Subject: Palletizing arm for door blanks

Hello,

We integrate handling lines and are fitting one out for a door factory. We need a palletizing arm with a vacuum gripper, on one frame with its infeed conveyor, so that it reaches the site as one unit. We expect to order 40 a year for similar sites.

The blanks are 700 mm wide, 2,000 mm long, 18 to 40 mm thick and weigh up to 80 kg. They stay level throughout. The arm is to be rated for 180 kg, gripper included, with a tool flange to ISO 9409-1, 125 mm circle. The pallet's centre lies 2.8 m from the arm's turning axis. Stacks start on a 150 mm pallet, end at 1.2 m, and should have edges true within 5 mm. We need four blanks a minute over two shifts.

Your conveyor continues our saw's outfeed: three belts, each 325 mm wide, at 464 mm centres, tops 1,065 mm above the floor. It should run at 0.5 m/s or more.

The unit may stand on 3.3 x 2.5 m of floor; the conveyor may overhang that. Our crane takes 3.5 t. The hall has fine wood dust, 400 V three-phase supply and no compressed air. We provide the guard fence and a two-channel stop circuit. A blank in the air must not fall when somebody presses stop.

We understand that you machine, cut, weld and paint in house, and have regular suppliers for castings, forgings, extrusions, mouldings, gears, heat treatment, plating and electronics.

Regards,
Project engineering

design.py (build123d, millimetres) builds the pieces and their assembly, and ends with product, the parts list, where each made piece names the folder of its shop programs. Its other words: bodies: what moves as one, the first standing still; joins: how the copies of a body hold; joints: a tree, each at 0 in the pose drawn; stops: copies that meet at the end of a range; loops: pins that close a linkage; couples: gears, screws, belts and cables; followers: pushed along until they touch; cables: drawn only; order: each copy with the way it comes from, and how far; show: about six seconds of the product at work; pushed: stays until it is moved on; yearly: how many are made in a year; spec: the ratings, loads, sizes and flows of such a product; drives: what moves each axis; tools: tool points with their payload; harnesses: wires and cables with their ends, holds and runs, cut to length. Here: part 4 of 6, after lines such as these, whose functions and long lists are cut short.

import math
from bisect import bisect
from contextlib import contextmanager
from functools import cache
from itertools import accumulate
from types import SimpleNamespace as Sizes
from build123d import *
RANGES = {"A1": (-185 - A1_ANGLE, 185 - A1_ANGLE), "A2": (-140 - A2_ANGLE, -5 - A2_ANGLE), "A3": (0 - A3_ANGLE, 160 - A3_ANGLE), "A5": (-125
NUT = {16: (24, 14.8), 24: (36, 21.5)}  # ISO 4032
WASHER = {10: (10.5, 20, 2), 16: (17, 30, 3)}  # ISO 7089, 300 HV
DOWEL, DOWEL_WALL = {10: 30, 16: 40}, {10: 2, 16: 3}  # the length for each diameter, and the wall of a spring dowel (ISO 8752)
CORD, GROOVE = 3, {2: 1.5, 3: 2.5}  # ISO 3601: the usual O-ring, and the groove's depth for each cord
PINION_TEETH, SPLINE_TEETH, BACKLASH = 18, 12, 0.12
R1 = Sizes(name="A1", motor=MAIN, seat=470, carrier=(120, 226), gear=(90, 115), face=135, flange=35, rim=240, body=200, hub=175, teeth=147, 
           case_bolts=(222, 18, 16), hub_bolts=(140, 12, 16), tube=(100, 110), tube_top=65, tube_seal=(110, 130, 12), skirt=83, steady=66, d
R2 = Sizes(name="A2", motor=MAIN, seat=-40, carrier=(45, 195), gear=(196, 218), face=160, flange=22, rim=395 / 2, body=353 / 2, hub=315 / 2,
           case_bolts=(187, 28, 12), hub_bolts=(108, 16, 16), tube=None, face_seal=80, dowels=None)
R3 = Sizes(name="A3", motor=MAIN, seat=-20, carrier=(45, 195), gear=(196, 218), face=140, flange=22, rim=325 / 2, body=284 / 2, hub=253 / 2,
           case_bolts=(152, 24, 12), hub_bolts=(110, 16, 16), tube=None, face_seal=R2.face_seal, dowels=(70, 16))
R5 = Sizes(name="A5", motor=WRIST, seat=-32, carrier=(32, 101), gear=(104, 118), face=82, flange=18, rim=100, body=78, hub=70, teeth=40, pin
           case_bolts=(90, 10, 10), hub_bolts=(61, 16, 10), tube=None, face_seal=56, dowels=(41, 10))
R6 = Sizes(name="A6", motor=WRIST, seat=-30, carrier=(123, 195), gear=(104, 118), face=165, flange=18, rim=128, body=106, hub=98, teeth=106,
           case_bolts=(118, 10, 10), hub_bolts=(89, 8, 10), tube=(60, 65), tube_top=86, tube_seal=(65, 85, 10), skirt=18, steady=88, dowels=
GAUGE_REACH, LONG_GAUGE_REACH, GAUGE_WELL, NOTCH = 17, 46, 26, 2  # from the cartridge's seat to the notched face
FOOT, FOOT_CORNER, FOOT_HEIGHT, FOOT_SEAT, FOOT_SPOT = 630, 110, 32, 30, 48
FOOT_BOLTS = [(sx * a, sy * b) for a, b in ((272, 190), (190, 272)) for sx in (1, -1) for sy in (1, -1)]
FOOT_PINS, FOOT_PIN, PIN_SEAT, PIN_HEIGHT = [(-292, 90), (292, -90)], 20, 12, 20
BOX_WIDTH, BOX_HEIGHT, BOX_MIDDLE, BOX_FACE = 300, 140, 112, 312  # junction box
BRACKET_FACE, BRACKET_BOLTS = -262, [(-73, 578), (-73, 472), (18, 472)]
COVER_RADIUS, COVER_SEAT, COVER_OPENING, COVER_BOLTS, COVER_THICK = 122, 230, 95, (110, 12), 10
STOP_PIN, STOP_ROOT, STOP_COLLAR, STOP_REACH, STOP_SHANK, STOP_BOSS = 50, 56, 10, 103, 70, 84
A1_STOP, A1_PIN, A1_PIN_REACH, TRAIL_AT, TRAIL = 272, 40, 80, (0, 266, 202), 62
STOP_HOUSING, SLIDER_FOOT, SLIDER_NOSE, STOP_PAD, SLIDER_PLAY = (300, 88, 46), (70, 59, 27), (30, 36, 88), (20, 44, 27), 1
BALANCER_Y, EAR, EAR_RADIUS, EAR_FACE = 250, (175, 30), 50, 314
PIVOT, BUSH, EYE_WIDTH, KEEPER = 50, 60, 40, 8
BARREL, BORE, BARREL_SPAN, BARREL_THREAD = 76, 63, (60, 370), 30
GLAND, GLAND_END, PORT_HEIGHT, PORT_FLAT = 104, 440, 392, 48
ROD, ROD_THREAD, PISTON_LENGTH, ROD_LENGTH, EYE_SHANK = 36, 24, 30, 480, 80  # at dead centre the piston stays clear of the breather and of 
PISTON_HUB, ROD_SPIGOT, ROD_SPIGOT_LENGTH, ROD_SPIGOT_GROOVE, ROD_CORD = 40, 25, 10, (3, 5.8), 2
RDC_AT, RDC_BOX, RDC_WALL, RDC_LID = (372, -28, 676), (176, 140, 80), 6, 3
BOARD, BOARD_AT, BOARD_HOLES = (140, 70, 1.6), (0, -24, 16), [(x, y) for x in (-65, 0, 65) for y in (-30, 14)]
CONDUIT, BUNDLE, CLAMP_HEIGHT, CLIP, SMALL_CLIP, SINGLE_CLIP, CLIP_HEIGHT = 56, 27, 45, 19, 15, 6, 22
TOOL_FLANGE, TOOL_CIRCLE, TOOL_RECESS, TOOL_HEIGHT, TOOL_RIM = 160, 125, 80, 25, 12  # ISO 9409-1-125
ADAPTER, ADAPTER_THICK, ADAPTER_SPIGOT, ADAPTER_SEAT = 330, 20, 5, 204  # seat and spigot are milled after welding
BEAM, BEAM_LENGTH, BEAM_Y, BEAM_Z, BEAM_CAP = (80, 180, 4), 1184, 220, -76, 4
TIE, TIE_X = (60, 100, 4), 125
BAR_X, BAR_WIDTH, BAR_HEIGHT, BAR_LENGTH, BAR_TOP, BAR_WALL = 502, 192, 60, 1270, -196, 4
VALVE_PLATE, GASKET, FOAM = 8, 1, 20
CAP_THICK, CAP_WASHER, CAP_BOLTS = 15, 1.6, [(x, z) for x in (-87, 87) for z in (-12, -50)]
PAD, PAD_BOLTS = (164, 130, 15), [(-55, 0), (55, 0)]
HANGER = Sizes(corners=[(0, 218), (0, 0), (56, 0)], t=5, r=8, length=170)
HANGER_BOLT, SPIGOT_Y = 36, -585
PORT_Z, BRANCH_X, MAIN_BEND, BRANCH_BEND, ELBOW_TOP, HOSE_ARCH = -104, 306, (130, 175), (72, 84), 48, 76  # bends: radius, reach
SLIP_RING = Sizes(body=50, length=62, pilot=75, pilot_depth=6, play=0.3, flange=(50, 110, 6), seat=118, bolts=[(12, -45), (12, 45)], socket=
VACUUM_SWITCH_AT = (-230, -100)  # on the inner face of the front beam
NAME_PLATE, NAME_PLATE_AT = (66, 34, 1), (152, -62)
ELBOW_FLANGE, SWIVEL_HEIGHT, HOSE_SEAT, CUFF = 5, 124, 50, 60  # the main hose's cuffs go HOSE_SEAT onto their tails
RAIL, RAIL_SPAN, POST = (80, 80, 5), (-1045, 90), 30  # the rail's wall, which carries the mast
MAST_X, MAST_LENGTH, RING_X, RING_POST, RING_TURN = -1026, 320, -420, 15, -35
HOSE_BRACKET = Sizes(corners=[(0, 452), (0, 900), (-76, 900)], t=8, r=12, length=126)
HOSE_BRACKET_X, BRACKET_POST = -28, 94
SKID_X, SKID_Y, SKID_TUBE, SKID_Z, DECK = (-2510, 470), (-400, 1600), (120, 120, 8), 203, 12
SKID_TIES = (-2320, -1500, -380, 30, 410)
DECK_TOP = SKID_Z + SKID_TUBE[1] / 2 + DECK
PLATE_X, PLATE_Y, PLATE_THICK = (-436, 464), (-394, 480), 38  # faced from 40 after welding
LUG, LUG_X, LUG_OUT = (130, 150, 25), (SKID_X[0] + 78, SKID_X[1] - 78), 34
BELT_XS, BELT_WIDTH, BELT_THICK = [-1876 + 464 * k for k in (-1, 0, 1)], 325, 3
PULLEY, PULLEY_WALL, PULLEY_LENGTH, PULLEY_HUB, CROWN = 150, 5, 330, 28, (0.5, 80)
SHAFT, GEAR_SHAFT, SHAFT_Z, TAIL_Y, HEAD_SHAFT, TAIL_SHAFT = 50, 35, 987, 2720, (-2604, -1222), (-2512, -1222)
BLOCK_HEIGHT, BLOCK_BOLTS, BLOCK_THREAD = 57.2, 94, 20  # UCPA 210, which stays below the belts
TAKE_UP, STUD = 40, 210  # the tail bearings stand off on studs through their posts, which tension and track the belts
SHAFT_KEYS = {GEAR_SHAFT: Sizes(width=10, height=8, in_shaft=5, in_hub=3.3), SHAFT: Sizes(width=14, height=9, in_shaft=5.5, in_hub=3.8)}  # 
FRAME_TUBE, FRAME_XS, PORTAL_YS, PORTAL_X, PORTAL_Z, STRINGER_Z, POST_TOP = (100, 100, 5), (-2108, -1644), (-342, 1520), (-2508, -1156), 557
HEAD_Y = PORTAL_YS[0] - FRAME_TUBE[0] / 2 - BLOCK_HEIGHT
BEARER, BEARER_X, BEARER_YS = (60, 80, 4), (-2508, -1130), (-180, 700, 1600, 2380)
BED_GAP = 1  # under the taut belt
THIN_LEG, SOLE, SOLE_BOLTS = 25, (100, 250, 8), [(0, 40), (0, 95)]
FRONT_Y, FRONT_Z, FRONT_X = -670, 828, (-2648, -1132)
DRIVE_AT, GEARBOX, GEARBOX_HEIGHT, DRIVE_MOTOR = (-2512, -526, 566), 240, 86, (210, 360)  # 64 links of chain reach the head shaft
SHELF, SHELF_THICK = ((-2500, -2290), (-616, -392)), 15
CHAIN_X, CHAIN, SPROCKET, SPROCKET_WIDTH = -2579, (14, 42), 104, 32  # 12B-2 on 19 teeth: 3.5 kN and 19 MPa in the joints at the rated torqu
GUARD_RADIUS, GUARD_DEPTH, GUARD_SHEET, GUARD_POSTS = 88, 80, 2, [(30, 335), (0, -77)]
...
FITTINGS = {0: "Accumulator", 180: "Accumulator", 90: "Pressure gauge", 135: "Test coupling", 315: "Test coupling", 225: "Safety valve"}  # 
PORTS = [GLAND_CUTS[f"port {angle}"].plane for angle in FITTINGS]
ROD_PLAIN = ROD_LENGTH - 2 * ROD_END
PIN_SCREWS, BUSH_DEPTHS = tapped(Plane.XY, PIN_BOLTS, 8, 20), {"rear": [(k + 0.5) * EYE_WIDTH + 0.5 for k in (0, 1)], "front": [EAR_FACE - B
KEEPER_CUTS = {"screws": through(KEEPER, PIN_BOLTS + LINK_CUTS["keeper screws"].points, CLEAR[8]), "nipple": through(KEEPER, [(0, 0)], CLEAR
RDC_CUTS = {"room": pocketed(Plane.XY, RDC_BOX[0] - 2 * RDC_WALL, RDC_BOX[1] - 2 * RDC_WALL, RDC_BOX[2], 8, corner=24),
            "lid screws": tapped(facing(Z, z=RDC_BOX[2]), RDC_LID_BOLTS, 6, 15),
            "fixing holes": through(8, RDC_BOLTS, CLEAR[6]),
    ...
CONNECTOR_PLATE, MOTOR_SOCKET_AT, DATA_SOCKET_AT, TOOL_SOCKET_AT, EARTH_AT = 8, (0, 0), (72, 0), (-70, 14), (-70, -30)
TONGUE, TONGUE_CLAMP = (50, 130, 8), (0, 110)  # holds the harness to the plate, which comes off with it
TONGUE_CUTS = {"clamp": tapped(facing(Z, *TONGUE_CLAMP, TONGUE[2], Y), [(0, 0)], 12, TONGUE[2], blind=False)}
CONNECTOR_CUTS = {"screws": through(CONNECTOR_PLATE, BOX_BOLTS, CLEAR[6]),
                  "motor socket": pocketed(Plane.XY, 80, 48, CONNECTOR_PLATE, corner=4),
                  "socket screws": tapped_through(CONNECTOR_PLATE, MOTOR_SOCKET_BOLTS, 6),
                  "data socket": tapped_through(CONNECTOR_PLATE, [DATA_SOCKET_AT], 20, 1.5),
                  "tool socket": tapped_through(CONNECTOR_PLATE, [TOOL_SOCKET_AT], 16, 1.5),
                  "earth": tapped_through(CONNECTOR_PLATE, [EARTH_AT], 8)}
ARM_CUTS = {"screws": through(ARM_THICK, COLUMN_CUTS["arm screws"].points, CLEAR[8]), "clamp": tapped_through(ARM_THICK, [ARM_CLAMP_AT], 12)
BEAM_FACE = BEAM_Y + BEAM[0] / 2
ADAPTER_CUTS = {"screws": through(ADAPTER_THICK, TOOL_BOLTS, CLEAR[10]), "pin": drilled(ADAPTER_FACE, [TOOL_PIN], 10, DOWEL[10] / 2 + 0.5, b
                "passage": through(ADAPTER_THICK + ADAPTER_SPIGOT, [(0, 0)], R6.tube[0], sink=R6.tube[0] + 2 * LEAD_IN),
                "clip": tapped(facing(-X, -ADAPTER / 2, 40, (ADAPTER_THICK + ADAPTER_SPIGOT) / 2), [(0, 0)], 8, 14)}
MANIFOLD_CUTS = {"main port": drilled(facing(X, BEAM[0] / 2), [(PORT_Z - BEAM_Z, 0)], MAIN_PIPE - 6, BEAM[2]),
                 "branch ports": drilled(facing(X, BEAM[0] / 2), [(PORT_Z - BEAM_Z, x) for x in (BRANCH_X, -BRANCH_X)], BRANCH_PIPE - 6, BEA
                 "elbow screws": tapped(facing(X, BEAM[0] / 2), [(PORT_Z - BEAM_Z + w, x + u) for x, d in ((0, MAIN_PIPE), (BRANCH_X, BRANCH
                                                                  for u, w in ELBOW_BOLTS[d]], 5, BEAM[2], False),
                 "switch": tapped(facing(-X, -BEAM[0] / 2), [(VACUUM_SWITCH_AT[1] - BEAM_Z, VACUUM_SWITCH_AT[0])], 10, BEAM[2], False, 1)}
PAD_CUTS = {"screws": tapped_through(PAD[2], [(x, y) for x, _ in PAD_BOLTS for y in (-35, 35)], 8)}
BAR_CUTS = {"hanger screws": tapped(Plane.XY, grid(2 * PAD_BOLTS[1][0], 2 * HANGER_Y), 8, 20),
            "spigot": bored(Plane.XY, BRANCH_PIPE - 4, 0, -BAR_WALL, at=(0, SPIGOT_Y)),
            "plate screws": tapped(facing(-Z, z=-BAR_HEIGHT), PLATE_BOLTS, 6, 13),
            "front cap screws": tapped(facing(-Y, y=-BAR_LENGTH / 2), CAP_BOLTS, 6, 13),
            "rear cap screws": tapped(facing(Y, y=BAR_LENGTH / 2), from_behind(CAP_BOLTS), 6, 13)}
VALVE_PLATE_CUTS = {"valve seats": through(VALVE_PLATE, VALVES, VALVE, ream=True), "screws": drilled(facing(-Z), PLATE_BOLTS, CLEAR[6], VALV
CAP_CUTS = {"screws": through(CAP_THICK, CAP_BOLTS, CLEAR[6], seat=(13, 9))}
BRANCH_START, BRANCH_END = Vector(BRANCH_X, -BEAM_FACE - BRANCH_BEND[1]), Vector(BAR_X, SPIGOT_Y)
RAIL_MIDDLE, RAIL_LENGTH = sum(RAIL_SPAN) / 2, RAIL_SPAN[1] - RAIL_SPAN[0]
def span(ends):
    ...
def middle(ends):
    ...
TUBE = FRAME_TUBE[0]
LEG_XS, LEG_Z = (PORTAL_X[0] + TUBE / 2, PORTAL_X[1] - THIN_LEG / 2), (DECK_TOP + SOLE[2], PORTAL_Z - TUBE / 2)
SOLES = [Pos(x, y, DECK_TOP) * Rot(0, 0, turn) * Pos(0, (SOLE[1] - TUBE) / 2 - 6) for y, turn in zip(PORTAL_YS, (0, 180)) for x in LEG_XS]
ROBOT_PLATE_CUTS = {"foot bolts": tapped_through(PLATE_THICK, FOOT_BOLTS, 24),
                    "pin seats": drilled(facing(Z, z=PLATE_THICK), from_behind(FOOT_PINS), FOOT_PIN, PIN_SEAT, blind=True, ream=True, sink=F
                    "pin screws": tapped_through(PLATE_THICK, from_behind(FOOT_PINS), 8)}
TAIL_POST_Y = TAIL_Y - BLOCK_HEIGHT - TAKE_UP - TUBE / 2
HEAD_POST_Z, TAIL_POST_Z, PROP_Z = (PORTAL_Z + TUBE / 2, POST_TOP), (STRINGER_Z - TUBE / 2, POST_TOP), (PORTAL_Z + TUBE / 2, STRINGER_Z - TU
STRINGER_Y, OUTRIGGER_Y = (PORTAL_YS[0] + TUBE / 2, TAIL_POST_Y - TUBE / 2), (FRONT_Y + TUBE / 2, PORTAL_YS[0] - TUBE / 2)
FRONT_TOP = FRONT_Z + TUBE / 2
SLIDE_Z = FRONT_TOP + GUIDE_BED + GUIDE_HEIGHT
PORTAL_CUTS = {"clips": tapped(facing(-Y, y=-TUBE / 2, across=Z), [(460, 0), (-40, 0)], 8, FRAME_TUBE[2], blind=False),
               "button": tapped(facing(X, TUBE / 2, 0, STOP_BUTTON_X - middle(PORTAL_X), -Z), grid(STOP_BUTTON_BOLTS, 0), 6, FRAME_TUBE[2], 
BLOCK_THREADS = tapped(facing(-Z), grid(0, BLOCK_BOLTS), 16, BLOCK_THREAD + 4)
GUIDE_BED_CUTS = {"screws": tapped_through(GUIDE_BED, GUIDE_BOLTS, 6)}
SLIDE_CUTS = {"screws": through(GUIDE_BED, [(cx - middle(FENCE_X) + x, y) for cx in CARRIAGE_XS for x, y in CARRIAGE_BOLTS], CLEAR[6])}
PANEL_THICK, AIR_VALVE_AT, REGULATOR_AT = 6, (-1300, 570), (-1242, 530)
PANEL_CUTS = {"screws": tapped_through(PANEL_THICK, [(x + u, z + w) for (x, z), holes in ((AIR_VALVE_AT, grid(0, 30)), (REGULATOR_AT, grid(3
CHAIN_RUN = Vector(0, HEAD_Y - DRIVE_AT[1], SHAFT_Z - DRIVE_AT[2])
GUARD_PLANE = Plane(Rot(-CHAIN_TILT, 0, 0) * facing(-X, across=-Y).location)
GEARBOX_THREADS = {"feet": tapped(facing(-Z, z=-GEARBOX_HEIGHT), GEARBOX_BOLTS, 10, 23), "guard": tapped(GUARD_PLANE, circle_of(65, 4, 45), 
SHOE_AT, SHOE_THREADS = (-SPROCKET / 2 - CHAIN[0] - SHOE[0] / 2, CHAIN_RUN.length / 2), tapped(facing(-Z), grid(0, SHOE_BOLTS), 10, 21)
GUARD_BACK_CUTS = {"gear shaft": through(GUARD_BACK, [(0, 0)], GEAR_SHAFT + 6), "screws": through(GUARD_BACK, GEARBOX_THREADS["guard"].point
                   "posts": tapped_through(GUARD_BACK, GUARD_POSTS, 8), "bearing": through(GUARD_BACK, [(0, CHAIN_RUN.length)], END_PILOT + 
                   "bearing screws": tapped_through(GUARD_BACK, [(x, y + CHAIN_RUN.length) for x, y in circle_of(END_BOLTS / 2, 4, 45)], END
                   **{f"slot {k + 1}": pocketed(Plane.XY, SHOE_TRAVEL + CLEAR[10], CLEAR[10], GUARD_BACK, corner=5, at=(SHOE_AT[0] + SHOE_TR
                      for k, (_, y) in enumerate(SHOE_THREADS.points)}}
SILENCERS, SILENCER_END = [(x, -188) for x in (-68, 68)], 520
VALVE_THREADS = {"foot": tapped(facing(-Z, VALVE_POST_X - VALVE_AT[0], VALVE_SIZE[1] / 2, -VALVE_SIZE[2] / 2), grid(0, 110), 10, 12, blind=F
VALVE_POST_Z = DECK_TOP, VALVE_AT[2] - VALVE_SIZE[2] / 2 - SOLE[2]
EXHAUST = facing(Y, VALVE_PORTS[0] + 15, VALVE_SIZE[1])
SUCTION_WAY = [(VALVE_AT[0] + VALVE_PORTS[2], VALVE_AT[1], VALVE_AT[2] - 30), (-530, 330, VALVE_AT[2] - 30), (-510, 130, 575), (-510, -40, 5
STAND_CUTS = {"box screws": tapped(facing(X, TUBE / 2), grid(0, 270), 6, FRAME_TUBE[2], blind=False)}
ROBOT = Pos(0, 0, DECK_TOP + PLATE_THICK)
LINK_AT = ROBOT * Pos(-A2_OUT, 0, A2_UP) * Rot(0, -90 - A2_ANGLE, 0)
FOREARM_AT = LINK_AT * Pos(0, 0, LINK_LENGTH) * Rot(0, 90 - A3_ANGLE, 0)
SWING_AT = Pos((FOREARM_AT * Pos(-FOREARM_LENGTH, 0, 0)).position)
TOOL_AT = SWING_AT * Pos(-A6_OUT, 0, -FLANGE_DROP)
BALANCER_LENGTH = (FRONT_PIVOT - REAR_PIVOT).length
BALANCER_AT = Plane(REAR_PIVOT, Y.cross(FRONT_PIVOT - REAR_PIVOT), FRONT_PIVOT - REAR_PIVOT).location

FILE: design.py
PISTON_Z = BALANCER_LENGTH - EYE_SHANK - ROD_PLAIN - PISTON_LENGTH
BELLOWS = GLAND_END - 12, BALANCER_LENGTH - EYE_SHANK - 14
SWIVEL_AT = TOOL_AT * Pos(0, -BEAM_FACE - MAIN_BEND[1], ELBOW_TOP)
RDC, CONNECTORS = ROBOT * RDC_SEAT.location, ROBOT * BOX_PLANE.location
FIELD_BOX_AT = Pos(STAND_AT[0] + TUBE / 2, STAND_AT[1], middle((DECK_TOP, STAND_TOP)))
CYLINDER_AT = Pos(CYLINDER_X[0], FRONT_Y, CYLINDER_Z)
PANEL_Y = FRONT_Y + 36

# ================================================================ placing and order of assembly
PLACES, BODIES, JOINS, JOINTS, COUPLES, MOTORS, NOTCHES, STEPS = {}, {"frame": []}, [], [], [], {}, {}, [[]]


def point(frame, *at):
    return list((frame * Pos(*at or (0, 0, 0))).position)


def towards(frame, way=Z):
    return (frame * Pos(way)).position - frame.position


def lying(way, x=0, y=0, z=0):
    """A place whose z axis runs level along way, with its y axis up."""
    return Plane((x, y, z), Z.cross(way), way).location


def place(piece, body, *places):
    """Adds copies of a piece to a body, and gives their names."""
    known = PLACES.setdefault(piece, [])
    names = [f"{piece}-{len(known) + k + 1}" for k in range(len(places))]
    known += places
    BODIES.setdefault(body, []).extend(names)
    return names


def put(names, way=None, travel=300, **how):
    STEPS[-1].append({"put": list(names), **({"from": list(way), "travel": travel} if way is not None else {}), **how})


def join(names, others, kind):
    JOINS.extend([a, b, kind] for a in names for b in others)


def fit(piece, body, places, way=None, travel=300, to=(), by="weld", **how):
    names = place(piece, body, *(places if isinstance(places, list) else [places]))
    put(names, way, travel, **how)
    join(names, to, by)
    return names


def screw(piece, body, frame, holes, lift=0, travel=100):
    """Puts a screw, plug or stud into each of the holes, bearing lift over their plane or on their counterbore."""
    # Screws are class 12.9 and set with thread lock, which also seals the holes that go through; "joins" doesn't list it
    places = [frame * at for at in spots(holes, lift - (holes.seat[1] if holes.seat else 0))]
    return fit(piece, body, places, towards(places[0]), travel)


@contextmanager
def group(name, way=None, travel=400, **how):
    """What is fitted inside is built aside, and goes in as one."""
    STEPS.append([])
    yield
    steps = STEPS.pop()
    STEPS[-1].append({"group": name, "steps": steps})
    put([f"@{name}"], way, travel, **how)


def hinge(name, on, moves, frame, axis=None, **more):
    JOINTS.append({"name": name, "type": "hinge", "on": on, "moves": moves, "at": point(frame), "axis": list(towards(frame) if axis is None else axis), **more})


def fit_skid():
    half, under = SKID_TUBE[0] / 2, SKID_Z - SKID_TUBE[1] / 2 - LUG[2]
    ties = fit("Skid tie", "frame", lying(Y, SKID_TIES[0], middle(SKID_Y), SKID_Z))
    beams = fit("Skid beam", "frame", [lying(X, middle(SKID_X), y, SKID_Z) for y in (SKID_Y[0] + half, SKID_Y[1] - half)], Z, to=ties)
    ties += fit("Skid tie", "frame", [lying(Y, x, middle(SKID_Y), SKID_Z) for x in SKID_TIES[1:]], Z, to=beams)
    feet = []
    for beam, y, turn in zip(beams, SKID_Y, (0, 180)):
        lugs = [Pos(x, y, under) * Rot(0, 0, turn) for x in LUG_X]
        fit("Foot lug", "frame", lugs, -Z, 60, to=[beam])
        feet += [at * Pos(0, -LUG_OUT) for at in lugs]
    deck = fit("Front deck", "frame", Pos(0, 0, DECK_TOP - DECK), Z, to=beams[:1] + ties)
    fit("Rear deck", "frame", Pos(0, 0, DECK_TOP - DECK), Z, to=beams[1:] + ties)
    fit("Robot plate", "frame", Pos(0, 0, DECK_TOP), Z, to=deck)
    valve_post = Pos(VALVE_POST_X, VALVE_AT[1] + VALVE_SIZE[1] / 2)
    post = fit("Valve post", "frame", valve_post * Pos(0, 0, middle(VALVE_POST_Z)), Z, to=deck)
    fit("Valve seat", "frame", valve_post * Pos(0, 0, VALVE_POST_Z[1]), Z, to=post)
    fit("Box stand", "frame", FIELD_BOX_AT * Pos(-TUBE / 2, 0), Z, to=deck)
    fit("Earth screw", "frame", Pos(*DECK_EARTH, DECK_TOP), Z, 60)
    fit("Compressor", "frame", Pos(*COMPRESSOR_AT, DECK_TOP), Z)
    fit("Screw M12x25", "frame", [Pos(COMPRESSOR_AT[0] + x, COMPRESSOR_AT[1] + y, DECK_TOP + COMPRESSOR_FOOT) for x, y in COMPRESSOR_BOLTS], Z, 60)
    for k, at in enumerate(feet):
        with group(f"foot {k + 1}", -Z, 40):
            fit("Levelling foot", "frame", at * Pos(0, 0, -under))
            fit("Foot nut", "frame", at * Pos(0, 0, -NUT[24][1]), Z, 60)


def fit_conveyor_frame():
    with group("conveyor frame", Z, 600):
        stringers = fit("Stringer", "frame", lying(Y, FRAME_XS[0], middle(STRINGER_Y), STRINGER_Z))
        bearers = fit("Bearer", "frame", [lying(X, middle(BEARER_X), y, STRINGER_Z + (TUBE + BEARER[1]) / 2) for y in BEARER_YS], Z, to=stringers)
        stringers += fit("Stringer", "frame", lying(Y, FRAME_XS[1], middle(STRINGER_Y), STRINGER_Z), -Z, to=bearers)
        uprights, outriggers = ([], []), []
        for x, stringer in zip(FRAME_XS, stringers):
            post = fit("Head post", "frame", Pos(x, PORTAL_YS[0], middle(HEAD_POST_Z)), -Y, to=[stringer])
            fit("Tail post", "frame", Pos(x, TAIL_POST_Y, middle(TAIL_POST_Z)) * Rot(0, 0, 180), Y, to=[stringer])
            uprights[0].extend(post)
            uprights[1].extend(fit("Rear post", "frame", Pos(x, PORTAL_YS[1], middle(PROP_Z)), -Z, to=[stringer]))
            outriggers += fit("Outrigger", "frame", lying(Y, x, middle(OUTRIGGER_Y), FRONT_Z), -Y, to=post)
        for k, y in enumerate(PORTAL_YS):
            beam = fit("Portal beam", "frame", lying(X, middle(PORTAL_X), y, PORTAL_Z), -Z, to=uprights[k])
            for piece, x, sole in zip(("Conveyor leg", "Flat leg"), LEG_XS, SOLES[2 * k:]):
                leg = fit(piece, "frame", Pos(x, y, LEG_Z[0] if piece == "Flat leg" else middle(LEG_Z)), -Z, 100, to=beam)
                fit("Sole plate", "frame", sole, -Z, 100, to=leg)
        front = fit("Front beam", "frame", lying(X, middle(FRONT_X), FRONT_Y, FRONT_Z), -Y, to=outriggers)
        shelf = fit("Motor shelf", "frame", Pos(0, 0, DRIVE_AT[2] - GEARBOX_HEIGHT - SHELF_THICK), -Y, to=["Conveyor leg-1"])
        fit("Shelf gusset", "frame", lying(X, LEG_XS[0]), -Y, to=shelf + ["Conveyor leg-1"])
        fit("Guide bed", "frame", Pos(middle(FENCE_X), FRONT_Y, FRONT_TOP), Z, to=front)
        fit("Valve panel", "frame", lying(-Y, y=PANEL_Y), -Y, to=front)
        stays = fit("Upright", "frame", lying(X, STOP_BAR_X[1]), Z, to=front) + fit("Stop bar stay", "frame", lying(X, STOP_BAR_X[0] - STAY_THICK), Z, to=front)
        fit("Board stop bar", "frame", lying(X, middle(STOP_BAR_X), *STOP_BAR_AT), Z, to=stays)
        for y, bearer in zip(SENSOR_YS, bearers):
            fit("Sensor bracket", "frame", lying(X, BEARER_X[1], y), X, to=[bearer])
        fit("Datum rail", "frame", lying(X, BEARER_X[1] - DATUM_THICK), Z, to=["Sensor bracket-1", "Sensor bracket-2"])
        fit("Slider bed", "frame", [lying(Y, x, middle((HEAD_Y, TAIL_Y)), SHAFT_Z + PULLEY / 2 - BED_GAP) for x in BELT_XS], Z, to=bearers)
    for at in (sole * Pos(x, y, SOLE[2]) for sole in SOLES for x, y in SOLE_BOLTS):
        fit("Screw M12x20", "frame", at, Z, 60)


def fit_roller(name, y, ends, outward, take_up=0):
    def pulley(k, way):
        with group(f"{name} pulley {k + 1}", way, 1000):
            shell = fit("Pulley shell", name, lying(X, BELT_XS[k] - PULLEY_LENGTH / 2, y, SHAFT_Z))
            for side in (-X, X):
                hub = lying(side, BELT_XS[k] + side.X * (PULLEY_LENGTH / 2 - PULLEY_HUB), y, SHAFT_Z)
                fit("Pulley hub", name, hub, side, 60, to=shell)
            for n, hub in list(enumerate(PLACES["Pulley hub"], 1))[-2:]:
                fit("Locking bush", name, hub, towards(hub), 60, to=[f"Pulley hub-{n}", *shaft], by="clamp")

    blocks = [lying(outward, x, y - outward.Y * BLOCK_HEIGHT, SHAFT_Z) for x in FRAME_XS]
    holes = [at * hole for at in blocks for hole in spots(BLOCK_THREADS)]
    behind = lambda distance: [at * Pos(0, 0, distance) for at in holes]
    with group(name, path=[list(outward * (STUD if take_up else 2)), [0, 0, 400]]):
        shaft = fit(name.replace("roller", "shaft").capitalize(), name, lying(X, middle(ends), y, SHAFT_Z))
        pulley(1, X)
        for k, (x, at, way) in enumerate(zip(FRAME_XS, blocks, (-X, X))):
            insert = place("Bearing insert", name, lying(X, x, y, SHAFT_Z))
            put(place("Pillow block", "frame", at) + insert, way, 600)
            join(insert, shaft, "clamp")
            pulley(2 * k, way)
        if take_up:
            fit("Take-up stud", "frame", behind(STUD - BLOCK_THREAD), -outward, 40)
            fit("Take-up nut", "frame", behind(take_up - NUT[16][1]), -outward, STUD)
    fit("Take-up nut" if take_up else "Screw M16x25", "frame", behind(take_up + TUBE if take_up else FRAME_TUBE[2]), -outward, 55)
    hinge(name, "frame", name, lying(X, BELT_XS[1], y, SHAFT_Z))


def fit_conveyor():
    fit_conveyor_frame()
    fit_roller("head roller", HEAD_Y, HEAD_SHAFT, -Y)
    fit_roller("tail roller", TAIL_Y, TAIL_SHAFT, Y, TAKE_UP)
    fit("Conveyor belt", "frame", [Pos(BELT_XS[k], HEAD_Y, SHAFT_Z) * Rot(0, 90, 0) for k in (1, 0, 2)], in_place="wound")  # threaded open and spliced in place
    fit("Stop facing", "frame", lying(Y, middle(STOP_BAR_X), STOP_BAR_AT[0] + STOP_BAR[0] / 2, STOP_BAR_AT[1]), Z, 60, to=["Board stop bar-1"], by="glue")
    drive = Pos(*DRIVE_AT)
    guard = drive * GUARD_PLANE.location
    put(place("Conveyor gearbox", "frame", drive) + place("Conveyor motor", "frame", drive) + place("Gearbox shaft", "conveyor drive", drive), -Y, 400)
    screw("Screw M10x35", "frame", drive, GEARBOX_THREADS["feet"], SHELF_THICK, 60)  # shimmed and tightened once the guard's back has set the centres
    fit("Guard back", "frame", guard, -X, 150)
    screw("Screw M10x35", "frame", drive, GEARBOX_THREADS["guard"], GUARD_BACK)
    seat = guard * Pos(0, CHAIN_RUN.length, GUARD_BACK)
    insert = place("Flange bearing insert", "head roller", seat * Pos(0, 0, END_CENTRE))
    put(place("Flange bearing", "frame", seat) + insert, -X, 150)  # it finds its place on the shaft, with 1 to spare all round, before its screws are tightened; they hold it by friction
    join(insert, ["Head shaft-1"], "clamp")
    screw("Screw M14x30", "frame", guard, GUARD_BACK_CUTS["bearing screws"], END_FLANGE[1])
    screw("Guard post", "frame", guard, GUARD_BACK_CUTS["posts"])
    for name, body, shaft, d, (y, z) in (("Drive", "conveyor drive", "Gearbox shaft-1", GEAR_SHAFT, DRIVE_AT[1:]), ("Head", "head roller", "Head shaft-1", SHAFT, (HEAD_Y, SHAFT_Z))):
        fit(f"{name} key", body, Pos(CHAIN_X, y, z + d / 2 - SHAFT_KEYS[d].in_shaft), Z, 20)
        fit(f"{name} sprocket", body, lying(-X, CHAIN_X, y, z), -X, 150, to=[shaft], by="clamp")
    fit("Chain", "frame", guard * Pos(0, 0, DRIVE_AT[0] - CHAIN_X), in_place="wound")  # closed in place by its connecting link
    shoe = guard * Pos(*SHOE_AT, GUARD_BACK)
    fit("Chain tensioner", "frame", shoe, -X, 150)
    screw("Washer M10", "frame", shoe, SHOE_THREADS, GUARD_BACK, 60)
    screw("Screw M10x35", "frame", shoe, SHOE_THREADS, GUARD_BACK + WASHER[10][2], 60)
    with group("chain guard", -X, 150):
        face = fit("Guard face", "frame", guard * Pos(0, 0, GUARD_BACK + GUARD_DEPTH))
        for y, turn in ((0, 0), (CHAIN_RUN.length, 180)):
            fit("Guard rim", "frame", guard * Pos(0, y, GUARD_BACK + GUARD_DEPTH / 2) * Rot(0, 0, turn), X, 150, to=face)
    screw("Screw M8x16", "frame", guard, GUARD_BACK_CUTS["posts"], GUARD_DEPTH + GUARD_SHEET)
    hinge("conveyor", "frame", "conveyor drive", drive, X)
    COUPLES.append({"follows": "head roller", "drive": "conveyor", "between": ["Head sprocket-1", "Drive sprocket-1"], "belt": "Chain-1"})
    for k in (1, 2, 3):
        COUPLES.append({"follows": "tail roller", "drive": "head roller", "between": [f"Pulley shell-{k + 3}", f"Pulley shell-{k}"], "belt": f"Conveyor belt-{k}"})

def fit_fence():
    bed, slide = Pos(middle(FENCE_X), FRONT_Y, FRONT_TOP), Pos(middle(FENCE_X), FRONT_Y, SLIDE_Z)
    fit("Guide rail", "frame", bed * Pos(0, 0, GUIDE_BED), Z)
    screw("Screw M6x25", "frame", bed, GUIDE_BED_CUTS["screws"], 13)
    for x in CARRIAGE_XS[::-1]:
        fit("Guide carriage", "fence", Pos(x, FRONT_Y, FRONT_TOP + GUIDE_BED), -X, 620)
    with group("fence", Z):
        base = fit("Slide plate", "fence", slide)
        post = fit("Fence post", "fence", Pos(FENCE_POST_X, FRONT_Y - 16, FENCE_TOP - FENCE_POST.length / 2), Z, to=base)
        post += fit("Fence column", "fence", PLACES["Fence post"][0] * Pos(0, FENCE_COLUMN[1] / 2), Z, to=base)
        fit("Comb", "fence", lying(-Y, middle(FENCE_X), FRONT_Y - 48, SLIDE_Z + 9), -Y, to=base)
        fit("Rod lug", "fence", lying(X, FENCE_X[1], FRONT_Y, CYLINDER_Z), X, to=base)
        neck = fit("Fence neck", "fence", Pos(0, 0, FENCE_TOP), Z, to=post)
        fit("Fence", "fence", lying(Y, *FENCE_AT, FENCE_TOP), -Z, to=neck)
    screw("Screw M6x25", "fence", slide, SLIDE_CUTS["screws"])
    put(place("Air cylinder", "frame", CYLINDER_AT) + place("Air cylinder rod", "fence", CYLINDER_AT), -Y)
    STEPS[-1].insert(-3, STEPS[-1].pop())  # the cylinder goes in before the fence; its rod is then screwed into the lug
    STEPS[-1][-2] = {"put": ["@fence"], "path": [[-20, 0, 0], [0, 0, 400]]}
    fit("Screw M12x40", "frame", lying(X, CYLINDER_X[1] + GUIDE_BED, FRONT_Y, CYLINDER_Z), X, 80)
    JOINTS.append({"name": "fence", "type": "slide", "on": "frame", "moves": "fence", "at": point(slide), "axis": list(X), "range": [0, FENCE_STROKE]})
    for piece, (x, z) in (("Air valve", AIR_VALVE_AT), ("Filter regulator", REGULATOR_AT)):
        fit(piece, "frame", lying(Y, x, PANEL_Y, z), -Z, 200)
    fit("Screw M6x16", "frame", [lying(Y, x, PANEL_Y + 10, z) for x, z in PANEL_CUTS["screws"].points], Y, 60)
    fit("Board sensor", "frame", [lying(X, BEARER_X[1] + PANEL_THICK, y, SENSOR_Z) for y in SENSOR_YS], X, 100)
    portal = PLACES["Portal beam"][1]
    fit("Stop button", "frame", portal * PORTAL_CUTS["button"].plane.location, Y, 100)
    screw("Screw M6x16", "frame", portal, PORTAL_CUTS["button"], 10)


def plug_ends(plug, piece, length, turns=(0, 180), body="frame", first=0):
    for k, tube in list(enumerate(PLACES[piece], 1))[first:]:
        for at in (tube * Rot(turn, 0, 0) * Pos(0, 0, length / 2) for turn in turns):
            fit(plug, body, at, towards(at), 40, to=[f"{piece}-{k}"], by="press")


def cap_tubes():
    plug_ends("Skid plug", "Skid beam", span(SKID_X))
    for piece, ends in (("Portal beam", PORTAL_X), ("Front beam", FRONT_X), ("Tail post", TAIL_POST_Z)):
        plug_ends("Frame plug", piece, span(ends))
    for piece, ends in (("Head post", HEAD_POST_Z), ("Box stand", (DECK_TOP, STAND_TOP))):
        plug_ends("Frame plug", piece, span(ends), [0])
    plug_ends("Bearer plug", "Bearer", span(BEARER_X), [180])
    plug_ends("Bearer plug", "Bearer", span(BEARER_X), [0], first=len(SENSOR_YS))


def fit_cuff(body, tail, at):
    """One end of the main hose."""
    with group(f"{body} cuff", towards(at), 60):
        cuff = fit("Hose cuff", body, at)
        fit("Main hose clip", body, at * Pos(0, 0, 14), -towards(at), 60, to=cuff, by="clamp")
    join(cuff, [tail], "press")


def fit_blower():
    at = Pos(*BLOWER_AT)
    fit("Field box", "frame", FIELD_BOX_AT, Z)
    screw("Screw M6x16", "frame", FIELD_BOX_AT * Pos(-TUBE / 2, 0), STAND_CUTS["box screws"], 10)
    put(place("Blower", "frame", at) + place("Impeller", "impeller", at), -Y, 700)
    fit("Screw M12x20", "frame", [Pos(BLOWER_AT[0] + x, BLOWER_AT[1] + y, DECK_TOP + SOLE[2]) for x, y in BLOWER_BOLTS], Z, 60)
    pipes = []
    for piece, (x, z) in zip(("Blower pipe", "Suction filter"), SILENCERS):  # outlet and inlet
        pipes += fit(piece, "frame", at * Pos(x, SILENCER_END, z), Y, 100, to=["Blower-1"], by="clamp")
    valve = fit("Reversing valve", "frame", Pos(*VALVE_AT), Y, to=pipes, by="clamp")
    screw("Screw M10x20", "frame", Pos(*VALVE_AT), VALVE_THREADS["foot"], SOLE[2], 60)
    fit("Suction pipe", "frame", Pos(0, 0, 0), -Y, 60, to=valve, by="clamp")
    fit_cuff("frame", "Suction pipe-1", Plane(SUCTION_WAY[-1], X, Vector(SUCTION_WAY[-1]) - Vector(SUCTION_WAY[-2])).offset(-HOSE_SEAT).location)
    fit("Exhaust silencer", "frame", Pos(*VALVE_AT) * EXHAUST.location, Y, 100, to=valve, by="clamp")
    hinge("blower", "frame", "impeller", at * Pos(0, 150), Y)


def fit_reducer(r, at, case_body, carrier_body, way):
    """Case, carrier and spur gears go in as one unit with their O-rings; the gears turn with the joint."""
    housed = case_body if r.tube else carrier_body
    carrier = place(f"{r.name} reducer carrier", carrier_body, at)
    names = place(f"{r.name} reducer case", case_body, at) + carrier
    for k, (x, y) in enumerate(crank_points(r)):
        gear_at, body = at * Pos(x, y) * Rot(0, 0, 0 if r.tube else 120 * k + 180 / r.teeth), f"{r.name} gear {k + 1}"
        names += place(f"{r.name} reducer gear", body, gear_at)
        hinge(body, housed, body, gear_at * Pos(0, 0, -middle(r.gear)))
        COUPLES.append({"follows": body, "drive": r.name, "ratio": r.pins, "between": [names[-1], *(names[:1] if r is R2 else carrier)], "unit": True})  # through discs and pins
    with group(f"{r.name} reducer", way, 300):
        put(names)
        fit(f"{r.name} case O ring", case_body, at * Pos(0, 0, case_groove(r)[1]), -way, 120)
        if not r.tube:
            fit("A5 carrier O ring" if r is R5 else "Carrier O ring", carrier_body, at * Pos(0, 0, CORD / 2 - GROOVE[CORD] - r.carrier[0]), way, 40)
        if r.dowels:
            fit(f"{r.name} dowel", carrier_body, [at * hole for hole in spots(dowel_holes(r, facing(Z, z=-r.carrier[0])), -DOWEL[r.dowels[1]] / 2)], way, 40, to=carrier, by="press")


def fit_motor(r, at, body, pinion, turn):
    m, rotor, out = r.motor, f"{r.name} rotor", towards(at)
    seat = at * Pos(0, 0, -m.recess - m.bearing[2])
    casting_name = [body.capitalize() + "-1"]
    if r.tube:
        fit(f"{m.name} needle bearing", body, at * Pos(0, 0, -r.steady), out, to=casting_name, by="press")
    fit(f"{m.name} pinion seal", body, seat * Pos(0, 0, -2 - m.seal[2]), out, to=casting_name, by="press")
    with group(f"{r.name} pinion", out, 500):
        shaft = fit(pinion, rotor, at)
        inner = place(f"{m.name} bearing inner ring", rotor, seat)
        put(place(f"{m.name} bearing outer ring", body, seat) + inner, out, 60)
        join(inner, shaft, "press")
        fit(f"{m.name} circlip", rotor, at * Pos(0, 0, -m.recess), out, 30)
    with group(f"{r.name} motor", out):
        parts = {part: place(f"{m.name} {part}", rotor if part == "motor rotor" else body, at * Rot(0, 0, turn))[0] for part in ("motor", "motor stator", "motor rotor", "motor brake", "motor resolver")}
        put(list(parts.values()))
        fit(f"{m.name} O ring", body, at * Pos(0, 0, -m.recess / 2), -out, 80)
    fit({12: "Screw M12x40", 8: "Screw M8x25"}[m.screw], body, [at * Pos(x, y, m.plate) for x, y in circle_of(m.circle / 2, 4, 45)], out, 350)
    hinge(rotor, body, rotor, at)
    COUPLES.append({"follows": rotor, "drive": f"{r.name} gear 1", "ratio": -r.teeth / PINION_TEETH, "between": [*shaft, f"{r.name} reducer gear-1"]})
    MOTORS[r.name] = Sizes(at=at * Rot(0, 0, turn), size=m, parts=parts)


def case_screws(r, piece, body, frame, cuts):
    screw(piece, body, frame, cuts[f"{r.name} case screws"], r.flange)


def carrier_screws(r, piece, body, frame, cuts, travel):
    size, holes = r.hub_bolts[2], cuts[f"{r.name} carrier screws"]
    screw(f"Washer M{size}", body, frame, holes, travel=travel)
    screw(piece, body, frame, holes, WASHER[size][2], travel)


def fit_stop_pin(piece, axis, body, frame, cuts):
    at = frame * spots(cuts[f"{axis} stop seat"])[0]
    fit(piece, body, at, towards(at), 100, to=[f"{body.capitalize()}-1"], by="press")


def fit_trailing_stop():
    seat = ROBOT * TRAIL_SEAT.location
    with group("trailing stop", Y, 150):
        housing = fit("Stop housing", "frame", seat)
        fit("Stop pad", "frame", [seat * Pos(*p) for p in grid(TRACK - STOP_PAD[0], 0)], -Z, 60, to=housing, by="glue")
        fit("Stop slider", "stop slider", seat, -Z, 120)
    screw("Screw M16x60", "frame", seat, STOP_HOUSING_CUTS["screws"], travel=62)
    JOINTS.append({"name": "trailing stop", "type": "slide", "on": "frame", "moves": "stop slider", "at": point(seat, 0, 0, SLIDER_FOOT[2] / 2), "axis": list(X), "range": [-TRAIL, TRAIL]})


def fit_arm():
    a1, a2, a3 = ROBOT * Pos(0, 0, R1.seat), ROBOT * A2_MOTOR.location, FOREARM_AT * A3_MOTOR.location
    a5, a6 = SWING_AT * A5_MOTOR.location, SWING_AT * A6_AXIS.location
    for name, on, moves, at, axis in (("A1", "frame", "column", ROBOT * Pos(0, 0, COLUMN_SOLE), Z), ("A2", "column", "link arm", LINK_AT, -Y), ("A3", "link arm", "forearm", FOREARM_AT, -Y),
                                      ("A5", "forearm", "swing housing", SWING_AT, -Y), ("A6", "swing housing", "gripper", TOOL_AT, Z)):
        hinge(name, on, moves, at, axis, range=list(RANGES[name]))
    for piece, (x, y) in zip(("Round locating pin", "Flattened locating pin"), from_behind(FOOT_PINS)):
        fit(piece, "frame", ROBOT * Pos(x, y) * Rot(0, 0, math.degrees(math.atan2(y, x))), Z, 60)
    screw("Screw M8x50", "frame", ROBOT * Pos(0, 0, -PLATE_THICK), ROBOT_PLATE_CUTS["pin screws"], PIN_HEIGHT)
    with group("base and column", Z):
        fit("Column", "column", ROBOT)
        fit_stop_pin("Column stop pin", "A1", "column", ROBOT, COLUMN_CUTS)
        fit("A1 tube seal", "column", ROBOT * Pos(0, 0, COLUMN_CHAMBER + 2), -Z, 100, to=["Column-1"], by="press")
        fit_reducer(R1, a1, "column", "frame", -Z)
        case_screws(R1, "Screw M16x60", "column", ROBOT, COLUMN_CUTS)
        fit("Base", "frame", ROBOT, -Z)
        screw("Screw M16x60", "frame", ROBOT, BASE_CUTS["A1 carrier screws"], travel=300)
    for x, y in FOOT_BOLTS:
        fit("Foot washer", "frame", ROBOT * Pos(x, y, FOOT_SEAT), Z, 40)
        fit("Foot bolt", "frame", ROBOT * Pos(x, y, FOOT_SEAT + 4), Z, 100)
    fit_trailing_stop()
    with group("link arm", Y):
        fit("Link arm", "link arm", LINK_AT)
        for r, at, body in ((R2, a2, "column"), (R3, a3, "forearm")):
            fit_reducer(r, at, "link arm", body, -Y)
            PLACES[f"{r.name} reducer case"] = [LINK_AT * LINK_CUTS[f"{r.name} case screws"].plane.offset(r.face).location]
            case_screws(r, "Screw M12x40", "link arm", LINK_AT, LINK_CUTS)
            fit_stop_pin("Stop pin", r.name, "link arm", LINK_AT, LINK_CUTS)
    screw("Screw M16x60", "column", ROBOT, COLUMN_CUTS["A2 carrier screws"], travel=300)
    with group("forearm", -Y):
        fit("Forearm", "forearm", FOREARM_AT)
        fit_reducer(R5, a5, "forearm", "swing housing", -Y)
        PLACES["A5 reducer case"] = [FOREARM_AT * FOREARM_CUTS["A5 case screws"].plane.offset(R5.face).location]
        case_screws(R5, "Screw M10x35", "forearm", FOREARM_AT, FOREARM_CUTS)
    carrier_screws(R3, "Screw M16x60", "forearm", FOREARM_AT, FOREARM_CUTS, 300)
    with group("wrist", -Y):
        fit("Swing housing", "swing housing", SWING_AT)
        fit("A6 tube seal", "swing housing", a6 * Pos(0, 0, DRUM_DEPTH - R6.face), -Z, 120, to=["Swing housing-1"], by="press")
        fit_reducer(R6, a6, "swing housing", "gripper", -Z)
        case_screws(R6, "Screw M10x35", "swing housing", SWING_AT, SWING_CUTS)
        fit("Tool flange", "gripper", TOOL_AT, -Z, 60)
        fit("Screw M10x35", "gripper", [TOOL_AT * at * Rot(180, 0, 0) for at in spots(TOOL_CUTS["carrier screws"], -TOOL_RIM)], -Z, 80)
    carrier_screws(R5, "Screw M10x35", "swing housing", SWING_AT, SWING_CUTS, 150)
    fit_motor(R1, ROBOT * A1_MOTOR.location, "column", "Short pinion", 0)
    fit_motor(R2, a2, "column", "Long pinion", -90)
    fit_motor(R3, a3, "forearm", "Long pinion", 0)
    fit_motor(R5, a5, "swing housing", "Wrist pinion", 0)
    fit_motor(R6, SWING_AT * A6_MOTOR.location, "swing housing", "Wrist pinion", -90)
    cover = LINK_AT * UPPER_HUB.offset(COVER_SEAT + GASKET).location
    fit("Cover gasket", "link arm", cover * Pos(0, 0, -GASKET), Y)
    fit("Gear cover", "link arm", cover, Y)
    screw("Screw M8x20", "link arm", cover, COVER_CUTS["screws"])
    screw("Oil plug", "link arm", cover, COVER_CUTS["oil holes"])
    for body, at, cuts in (("column", ROBOT, COLUMN_CUTS), ("link arm", LINK_AT, LINK_CUTS), ("forearm", FOREARM_AT, FOREARM_CUTS), ("swing housing", SWING_AT, SWING_CUTS)):
        for word, piece in (("oil holes", "Oil plug"), ("buffer", "Buffer")):
            for holes in (holes for name, holes in cuts.items() if word in name):
                screw(piece, body, at, holes, travel=40)
        for r in (r for r in (R1, R2, R3, R5, R6) if f"{r.name} cartridge" in cuts):
            piece, reach, notched = ("Long mastering cartridge", LONG_GAUGE_REACH, "carrier") if r.tube else ("Mastering cartridge", GAUGE_REACH, "case")
            screw(piece, body, at, cuts[f"{r.name} cartridge"], travel=reach + 30)
            NOTCHES[r.name] = PLACES[f"{r.name} reducer {notched}"][0].inverse() * PLACES[piece][-1] * Pos(0, 0, -reach)
    screw("Oil plug", "column", a1, DRAIN_CUTS["plug"], travel=40)


def fit_counterbalance():
    along, foot, eye = towards(BALANCER_AT), BALANCER_AT * facing(Y, across=Z).location, BALANCER_AT * facing(Y, z=BALANCER_LENGTH, across=-Z).location
    with group("counterbalance", path=[[130, 0, 0], [0, 400, 0]]):
        fit("Cylinder eye", "balancer cylinder", foot)
        fit("Cylinder barrel", "balancer cylinder", BALANCER_AT * Pos(0, 0, BARREL_SPAN[0]), along, to=["Cylinder eye-1"])
        for z, way in ((0, Y), (-EYE_WIDTH, -Y)):
            fit("Pivot bush", "balancer cylinder", foot * Pos(0, 0, z), way, 80, to=["Cylinder eye-1"], by="press")
        with group("piston rod", along):
            fit("Piston rod", "balancer rod", BALANCER_AT * Pos(0, 0, PISTON_Z + PISTON_LENGTH))
            fit("Piston O ring", "balancer rod", BALANCER_AT * Pos(0, 0, PISTON_Z + PISTON_LENGTH + middle(ROD_SPIGOT_GROOVE)), -along, 60)
            fit("Piston", "balancer rod", BALANCER_AT * Pos(0, 0, PISTON_Z), -along, 60)  # piston, gland and rod eye are screwed on with thread lock
            for name, piece, way in (("seal", "Piston seal", -along), ("front guide", "Piston guide ring", along), ("rear guide", "Piston guide ring", -along)):
                fit(piece, "balancer rod", BALANCER_AT * Pos(0, 0, PISTON_Z + PISTON_GROOVES[name][1] + 0.1), way, ROD_LENGTH)
        with group("gland", along):
            fit("Cylinder gland", "balancer cylinder", BALANCER_AT)
            for name, piece, way in (("seal", "Rod seal", along), ("wiper", "Rod wiper", along), ("guide", "Rod guide ring", -along)):
                fit(piece, "balancer cylinder", BALANCER_AT * Pos(0, 0, ROD_GROOVES[name][1] + 0.1), way, 120)
            fit("Gland seal", "balancer cylinder", BALANCER_AT * Pos(0, 0, middle(NOSE_GROOVE)), -along, 60)
        fit("Bellows", "balancer cylinder", BALANCER_AT * Pos(0, 0, BELLOWS[0]), along, to=["Cylinder gland-1"], by="press")  # its other cuff moves with the rod
        fit("Rod eye", "balancer rod", eye, along, 60)
        fit("Pivot bush", "balancer rod", eye * Pos(0, 0, -EYE_WIDTH / 2), Y, 80, to=["Rod eye-1"], by="press")
        for piece, port in zip(FITTINGS.values(), PORTS):
            at = BALANCER_AT * port.location * Rot(0, 0, 90 * (piece == "Pressure gauge"))
            fit("Port seal", "balancer cylinder", at, towards(at), 30)
            fit(piece, "balancer cylinder", at * Pos(0, 0, PORT_SEAL[2]), towards(at), 60)
    rear, front = ROBOT * TAIL_AXIS.offset(TAIL_FACE + 2 * EYE_WIDTH + 1).location, LINK_AT * EAR_AXIS.offset(EAR_FACE).location
    fit("Rear pivot pin", "column", rear, Y, to=["Column-1"], by="press")
    fit("Pivot cap", "column", rear, Y, 100)
    fit("Grease nipple", "column", rear, Y, 40)
    screw("Screw M8x25", "column", rear, PIN_SCREWS, KEEPER)
    fit("Front pivot pin", "link arm", front, Y)
    fit("Keeper plate", "link arm", front, Y, 100)
    fit("Grease nipple", "link arm", front, Y, 40)
    screw("Screw M8x25", "link arm", front, KEEPER_CUTS["screws"])
    hinge("balancer swing", "column", "balancer cylinder", foot)
    JOINTS.append({"name": "balancer stroke", "type": "slide", "on": "balancer cylinder", "moves": "balancer rod", "at": point(BALANCER_AT, 0, 0, GLAND_END), "axis": list(along),
                   "range": [BARREL_SPAN[0] - PISTON_Z, BARREL_SPAN[1] - PISTON_LENGTH - PISTON_Z]})

def fit_gripper():
    with group("gripper", -Z):
        adapter = fit("Adapter plate", "gripper", TOOL_AT * Pos(0, 0, -ADAPTER_THICK))
        ties = fit("Beam tie", "gripper", [TOOL_AT * lying(Y, x, 0, -ADAPTER_THICK - TIE[1] / 2) for x in (-TIE_X, TIE_X)], -Z, to=adapter)
        for piece, out in (("Manifold beam", -Y), ("Rear beam", Y)):
            beam = fit(piece, "gripper", TOOL_AT * lying(-X, 0, out.Y * BEAM_Y, BEAM_Z), out, to=adapter + ties)
            for way in (X, -X):
                fit("Beam cap", "gripper", TOOL_AT * lying(way, way.X * BEAM_LENGTH / 2, out.Y * BEAM_Y, BEAM_Z), way, 60, to=beam)
            fit("Hanger pad", "gripper", [TOOL_AT * lying(out, x, out.Y * BEAM_FACE, BEAM_Z) for x in (-BAR_X, BAR_X)], out, 60, to=beam)
        fit("Main elbow", "gripper", TOOL_AT * lying(-Y, 0, -BEAM_FACE, PORT_Z), -Y, 60, to=["Manifold beam-1"])
        fit("Branch elbow", "gripper", [TOOL_AT * lying(-Y, x, -BEAM_FACE, PORT_Z) for x in (-BRANCH_X, BRANCH_X)], -Y, 60, to=["Manifold beam-1"])
        screw("Screw M5x10", "gripper", PLACES["Manifold beam"][0], MANIFOLD_CUTS["elbow screws"], ELBOW_FLANGE, 12)  # they hold the flanges for welding
        fit("Name plate", "gripper", TOOL_AT * lying(-Y, NAME_PLATE_AT[0], -BEAM_FACE, NAME_PLATE_AT[1]), -Y, 40, to=["Manifold beam-1"], by="glue")
        fit("Grommet", "gripper", PLACES["Adapter plate"][0], -Z, 60, to=adapter, by="press")
        screw("Single cable clip", "gripper", PLACES["Adapter plate"][0], ADAPTER_CUTS["clip"], travel=40)
        for pad in list(PLACES["Hanger pad"]):
            fit("Hanger", "gripper", pad * Pos(0, BAR_TOP - BEAM_Z, PAD[2]) * Rot(0, -90, 0), towards(pad), 100)
            screw("Screw M8x16", "gripper", pad, PAD_CUTS["screws"], HANGER.t)
        for k, side in enumerate((-1, 1)):
            bar = TOOL_AT * Pos(side * BAR_X, 0, BAR_TOP)
            sole = bar * Pos(0, 0, -BAR_HEIGHT - GASKET - VALVE_PLATE)
            with group(f"vacuum bar {k + 1}", -Z):
                valve_plate = fit("Valve plate", "gripper", sole)
                fit("Check valve", "gripper", [sole * at for at in spots(VALVE_PLATE_CUTS["valve seats"])], Z, 30, to=valve_plate, by="press")
                fit("Bar gasket", "gripper", sole * Pos(0, 0, VALVE_PLATE), Z, 60)
                body = fit("Vacuum bar", "gripper", bar, Z, 100)
                screw("Countersunk screw", "gripper", sole, VALVE_PLATE_CUTS["screws"])
                for way in (-Y, Y):
                    cap = bar * lying(way, y=way.Y * (BAR_LENGTH / 2 + GASKET))
                    fit("Cap gasket", "gripper", cap * Pos(0, 0, -GASKET), way, 60)
                    fit("End cap", "gripper", cap, way, 60)
                    screw("Cap washer", "gripper", cap, CAP_CUTS["screws"])
                    screw("Screw M6x16", "gripper", cap, CAP_CUTS["screws"], CAP_WASHER)
                fit("Hose spigot", "gripper", bar * Pos(0, SPIGOT_Y), Z, 60, to=body, by="glue")
                fit("Foam pad", "gripper", sole * Pos(0, 0, -FOAM), -Z, 60, to=valve_plate, by="glue")
            screw("Screw M8x20", "gripper", bar, BAR_CUTS["hanger screws"], HANGER.t)
            start, end = (Vector(side * p.X, p.Y) for p in (BRANCH_START, BRANCH_END))
            with group(f"branch hose {k + 1}", Z):
                hose = fit("Branch hose", "gripper", TOOL_AT * Plane(start, end - start, Z).location)
                fit("Hose clip", "gripper", [TOOL_AT * Pos(start.X, start.Y, ELBOW_TOP - 32), TOOL_AT * Pos(end.X, end.Y, BAR_TOP + 20)], -Z, 60, to=hose, by="clamp")
            join(hose, [f"Branch elbow-{k + 1}", f"Hose spigot-{k + 1}"], "press")
        put(place("Swivel body", "gripper", SWIVEL_AT) + place("Swivel spigot", "swivel", SWIVEL_AT), Z, 100)
        join(["Swivel body-1"], ["Main elbow-1"], "clamp")
        fit_cuff("swivel", "Swivel spigot-1", SWIVEL_AT * Pos(0, 0, SWIVEL_HEIGHT))
        fit("Vacuum switch", "gripper", TOOL_AT * lying(Y, VACUUM_SWITCH_AT[0], BEAM[0] - BEAM_FACE, VACUUM_SWITCH_AT[1]), Y, 60)
    STEPS[-1].insert(-2, {"put": place("Tool pin", "gripper", TOOL_AT * Pos(*TOOL_PIN, -DOWEL[10] / 2)), "from": list(-Z), "travel": 60})
    join(["Tool pin-1"], ["Tool flange-1"], "press")  # m6 in a reamed hole, drawn at its nominal size
    screw("Washer M10", "gripper", TOOL_AT, TOOL_CUTS["tool screws"], ADAPTER_THICK, 200)
    screw("Screw M10x35", "gripper", TOOL_AT, TOOL_CUTS["tool screws"], ADAPTER_THICK + WASHER[10][2], 200)
    hinge("hose swivel", "gripper", "swivel", SWIVEL_AT * Pos(0, 0, 42))


def fit_hose_carriers():
    rail = FOREARM_AT * RAIL_SEAT.location
    bracket = ROBOT * lying(-X, HOSE_BRACKET_X, BRACKET_FACE - HOSE_BRACKET.t)
    post = ROBOT * Pos(HOSE_BRACKET_X - 20, BRACKET_FACE + 38, HOSE_BRACKET.corners[1][1])
    with group("hose rail", Z):
        tube = fit("Hose rail", "forearm", rail * lying(X, RAIL_MIDDLE, 0, RAIL[1] / 2))
        fit("Hose mast", "forearm", rail * Pos(MAST_X, 0, RAIL[1]), Z, to=tube)
        fit("Ring post", "forearm", rail * Pos(RING_X, 18, RAIL[1]), Z, to=tube)
        plug_ends("Rail plug", "Hose rail", RAIL_LENGTH, body="forearm")
    screw("Screw M10x20", "forearm", FOREARM_AT, FOREARM_CUTS["rail screws"], RAIL[2], 150)
    with group("hose bracket", -Y):
        fit("Hose bracket", "column", bracket)
        fit("Bracket post", "column", post, Z, to=["Hose bracket-1"])
    screw("Screw M12x25", "column", ROBOT, COLUMN_CUTS["bracket screws"], HOSE_BRACKET.t)
    fit("Hose ring", "column", post * Pos(0, 0, BRACKET_POST) * Rot(0, 0, 62), Z, 60)
    fit("Hose ring", "forearm", rail * Pos(RING_X, 18, RAIL[1] + RING_POST) * Rot(0, 0, 180 - RING_TURN), towards(rail), 60)
    fit("Hose sleeve", "forearm", rail * Pos(MAST_X, 0, RAIL[1] + MAST_LENGTH) * Rot(0, 0, 190), towards(rail), 60)


def fit_electrics():
    board = RDC * Pos(*BOARD_AT)
    fit("Resolver box", "column", RDC, Z)
    screw("Screw M6x16", "column", RDC, RDC_CUTS["fixing holes"])
    screw("Board standoff", "column", RDC, RDC_CUTS["standoffs"])
    fit("Resolver board", "column", board, Z, 100)
    screw("Screw M3x6", "column", RDC, RDC_CUTS["standoffs"], BOARD_AT[2] + BOARD[2] - 8)
    screw("Cable gland", "column", RDC, RDC_CUTS["glands"], travel=40)
    screw("Box breather", "column", RDC, RDC_CUTS["breather"], travel=40)
    screw("Screw M6x8", "column", RDC, RDC_CUTS["front screws"], travel=40)
    passage = SWING_AT * A6_AXIS.location
    put(place("Slip ring", "swing housing", passage) + place("Slip ring rotor", "gripper", passage), Z, 320)
    screw("Screw M6x16", "swing housing", SWING_AT, SWING_CUTS["slip ring screws"], SLIP_RING.flange[2])
    arm = ROBOT * COLUMN_PAD.location
    fit("Conduit arm", "column", arm, Y)
    screw("Screw M8x25", "column", arm, ARM_CUTS["screws"], travel=40)
    screw("Conduit clamp", "column", arm, ARM_CUTS["clamp"], travel=40)
    fit("Conduit clamp", "link arm", [LINK_AT * at * Rot(0, 0, -90) for at in spots(LINK_CUTS["clamp bosses"])], Y, 60)
    screw("Bundle clamp", "column", ROBOT, COLUMN_CUTS["clamp boss"], travel=20)
    screw("Small cable clip", "column", ROBOT, COLUMN_CUTS["clip boss"], travel=60)
    screw("Conduit clamp", "forearm", FOREARM_AT, FOREARM_CUTS["clamp boss"], travel=60)
    screw("Cable clip", "forearm", FOREARM_AT, FOREARM_CUTS["wrist clip boss"], travel=60)
    screw("Cable clip", "swing housing", SWING_AT, SWING_CUTS["clip boss"], travel=60)
    screw("Small cable clip", "forearm", FOREARM_AT, FOREARM_CUTS["clip boss"], travel=60)
    for piece, (x, y, turn) in zip(("Cable clip", "Cable clip", "Small cable clip"), DECK_CLIPS):
        fit(piece, "frame", Pos(x, y, DECK_TOP) * Rot(0, 0, turn), Z, 40)
    screw("Small cable clip", "frame", PLACES["Portal beam"][0], PORTAL_CUTS["clips"], travel=40)
    fit("Single cable clip", "frame", [Pos(x, y, DECK_TOP) * Rot(0, 0, turn) for x, y, turn in BUTTON_CLIPS], Z, 40)


def close_boxes():
    face = CONNECTORS * Pos(0, 0, CONNECTOR_PLATE)
    with group("connector plate", path=[[0, TONGUE[1] + 6, 0], [500, 0, 0]]):
        lid = fit("Connector plate", "frame", CONNECTORS)
        tongue = ROBOT * Pos(0, BOX_FACE, BOX_MIDDLE - CLAMP_HEIGHT - TONGUE[2] + 6) * Rot(0, 0, 180)
        fit("Clamp tongue", "frame", tongue, -Y, 60, to=lid)
        screw("Bundle clamp", "frame", tongue, TONGUE_CUTS["clamp"], travel=40)
        for piece, at in (("Motor socket", MOTOR_SOCKET_AT), ("Data socket", DATA_SOCKET_AT), ("Tool socket", TOOL_SOCKET_AT), ("Earth screw", EARTH_AT)):
            fit(piece, "frame", face * Pos(*at), Y, 60)
        screw("Screw M6x16", "frame", CONNECTORS, CONNECTOR_CUTS["socket screws"], 10)
    screw("Screw M6x16", "frame", CONNECTORS, CONNECTOR_CUTS["screws"], travel=60)
    fit("Lid gasket", "column", RDC * Pos(0, 0, RDC_BOX[2]), Z, 60)
    fit("Resolver box lid", "column", RDC * Pos(0, 0, RDC_BOX[2] + GASKET), Z, 60)
    screw("Screw M6x16", "column", RDC, RDC_CUTS["lid screws"], GASKET + RDC_LID)


for stage in (fit_skid, fit_conveyor, cap_tubes, fit_fence, fit_blower, fit_arm, fit_counterbalance, fit_electrics, fit_gripper, fit_hose_carriers, close_boxes):
    stage()


def copies(piece, shape):
    return [at * shape for at in PLACES[piece]]


if __name__ == "__main__":
    assembly = Compound(children=[
        *copies("Base", make_base()),  # Base
        *copies("Column", make_column()),  # Column
        *copies("Link arm", make_link_arm()),  # Link arm
        *copies("Forearm", make_forearm()),  # Forearm
        *copies("Swing housing", make_swing_housing()),  # Swing housing
        *copies("Tool flange", make_tool_flange()),  # Tool flange
        *copies("Gear cover", make_gear_cover()),  # Gear cover
        *copies("Cover gasket", make_cover_gasket()),  # Cover gasket
        *copies("Stop pin", make_stop_pin(STOP_PIN, STOP_REACH)),  # Stop pin
        *copies("Column stop pin", make_stop_pin(A1_PIN, A1_PIN_REACH)),  # Column stop pin
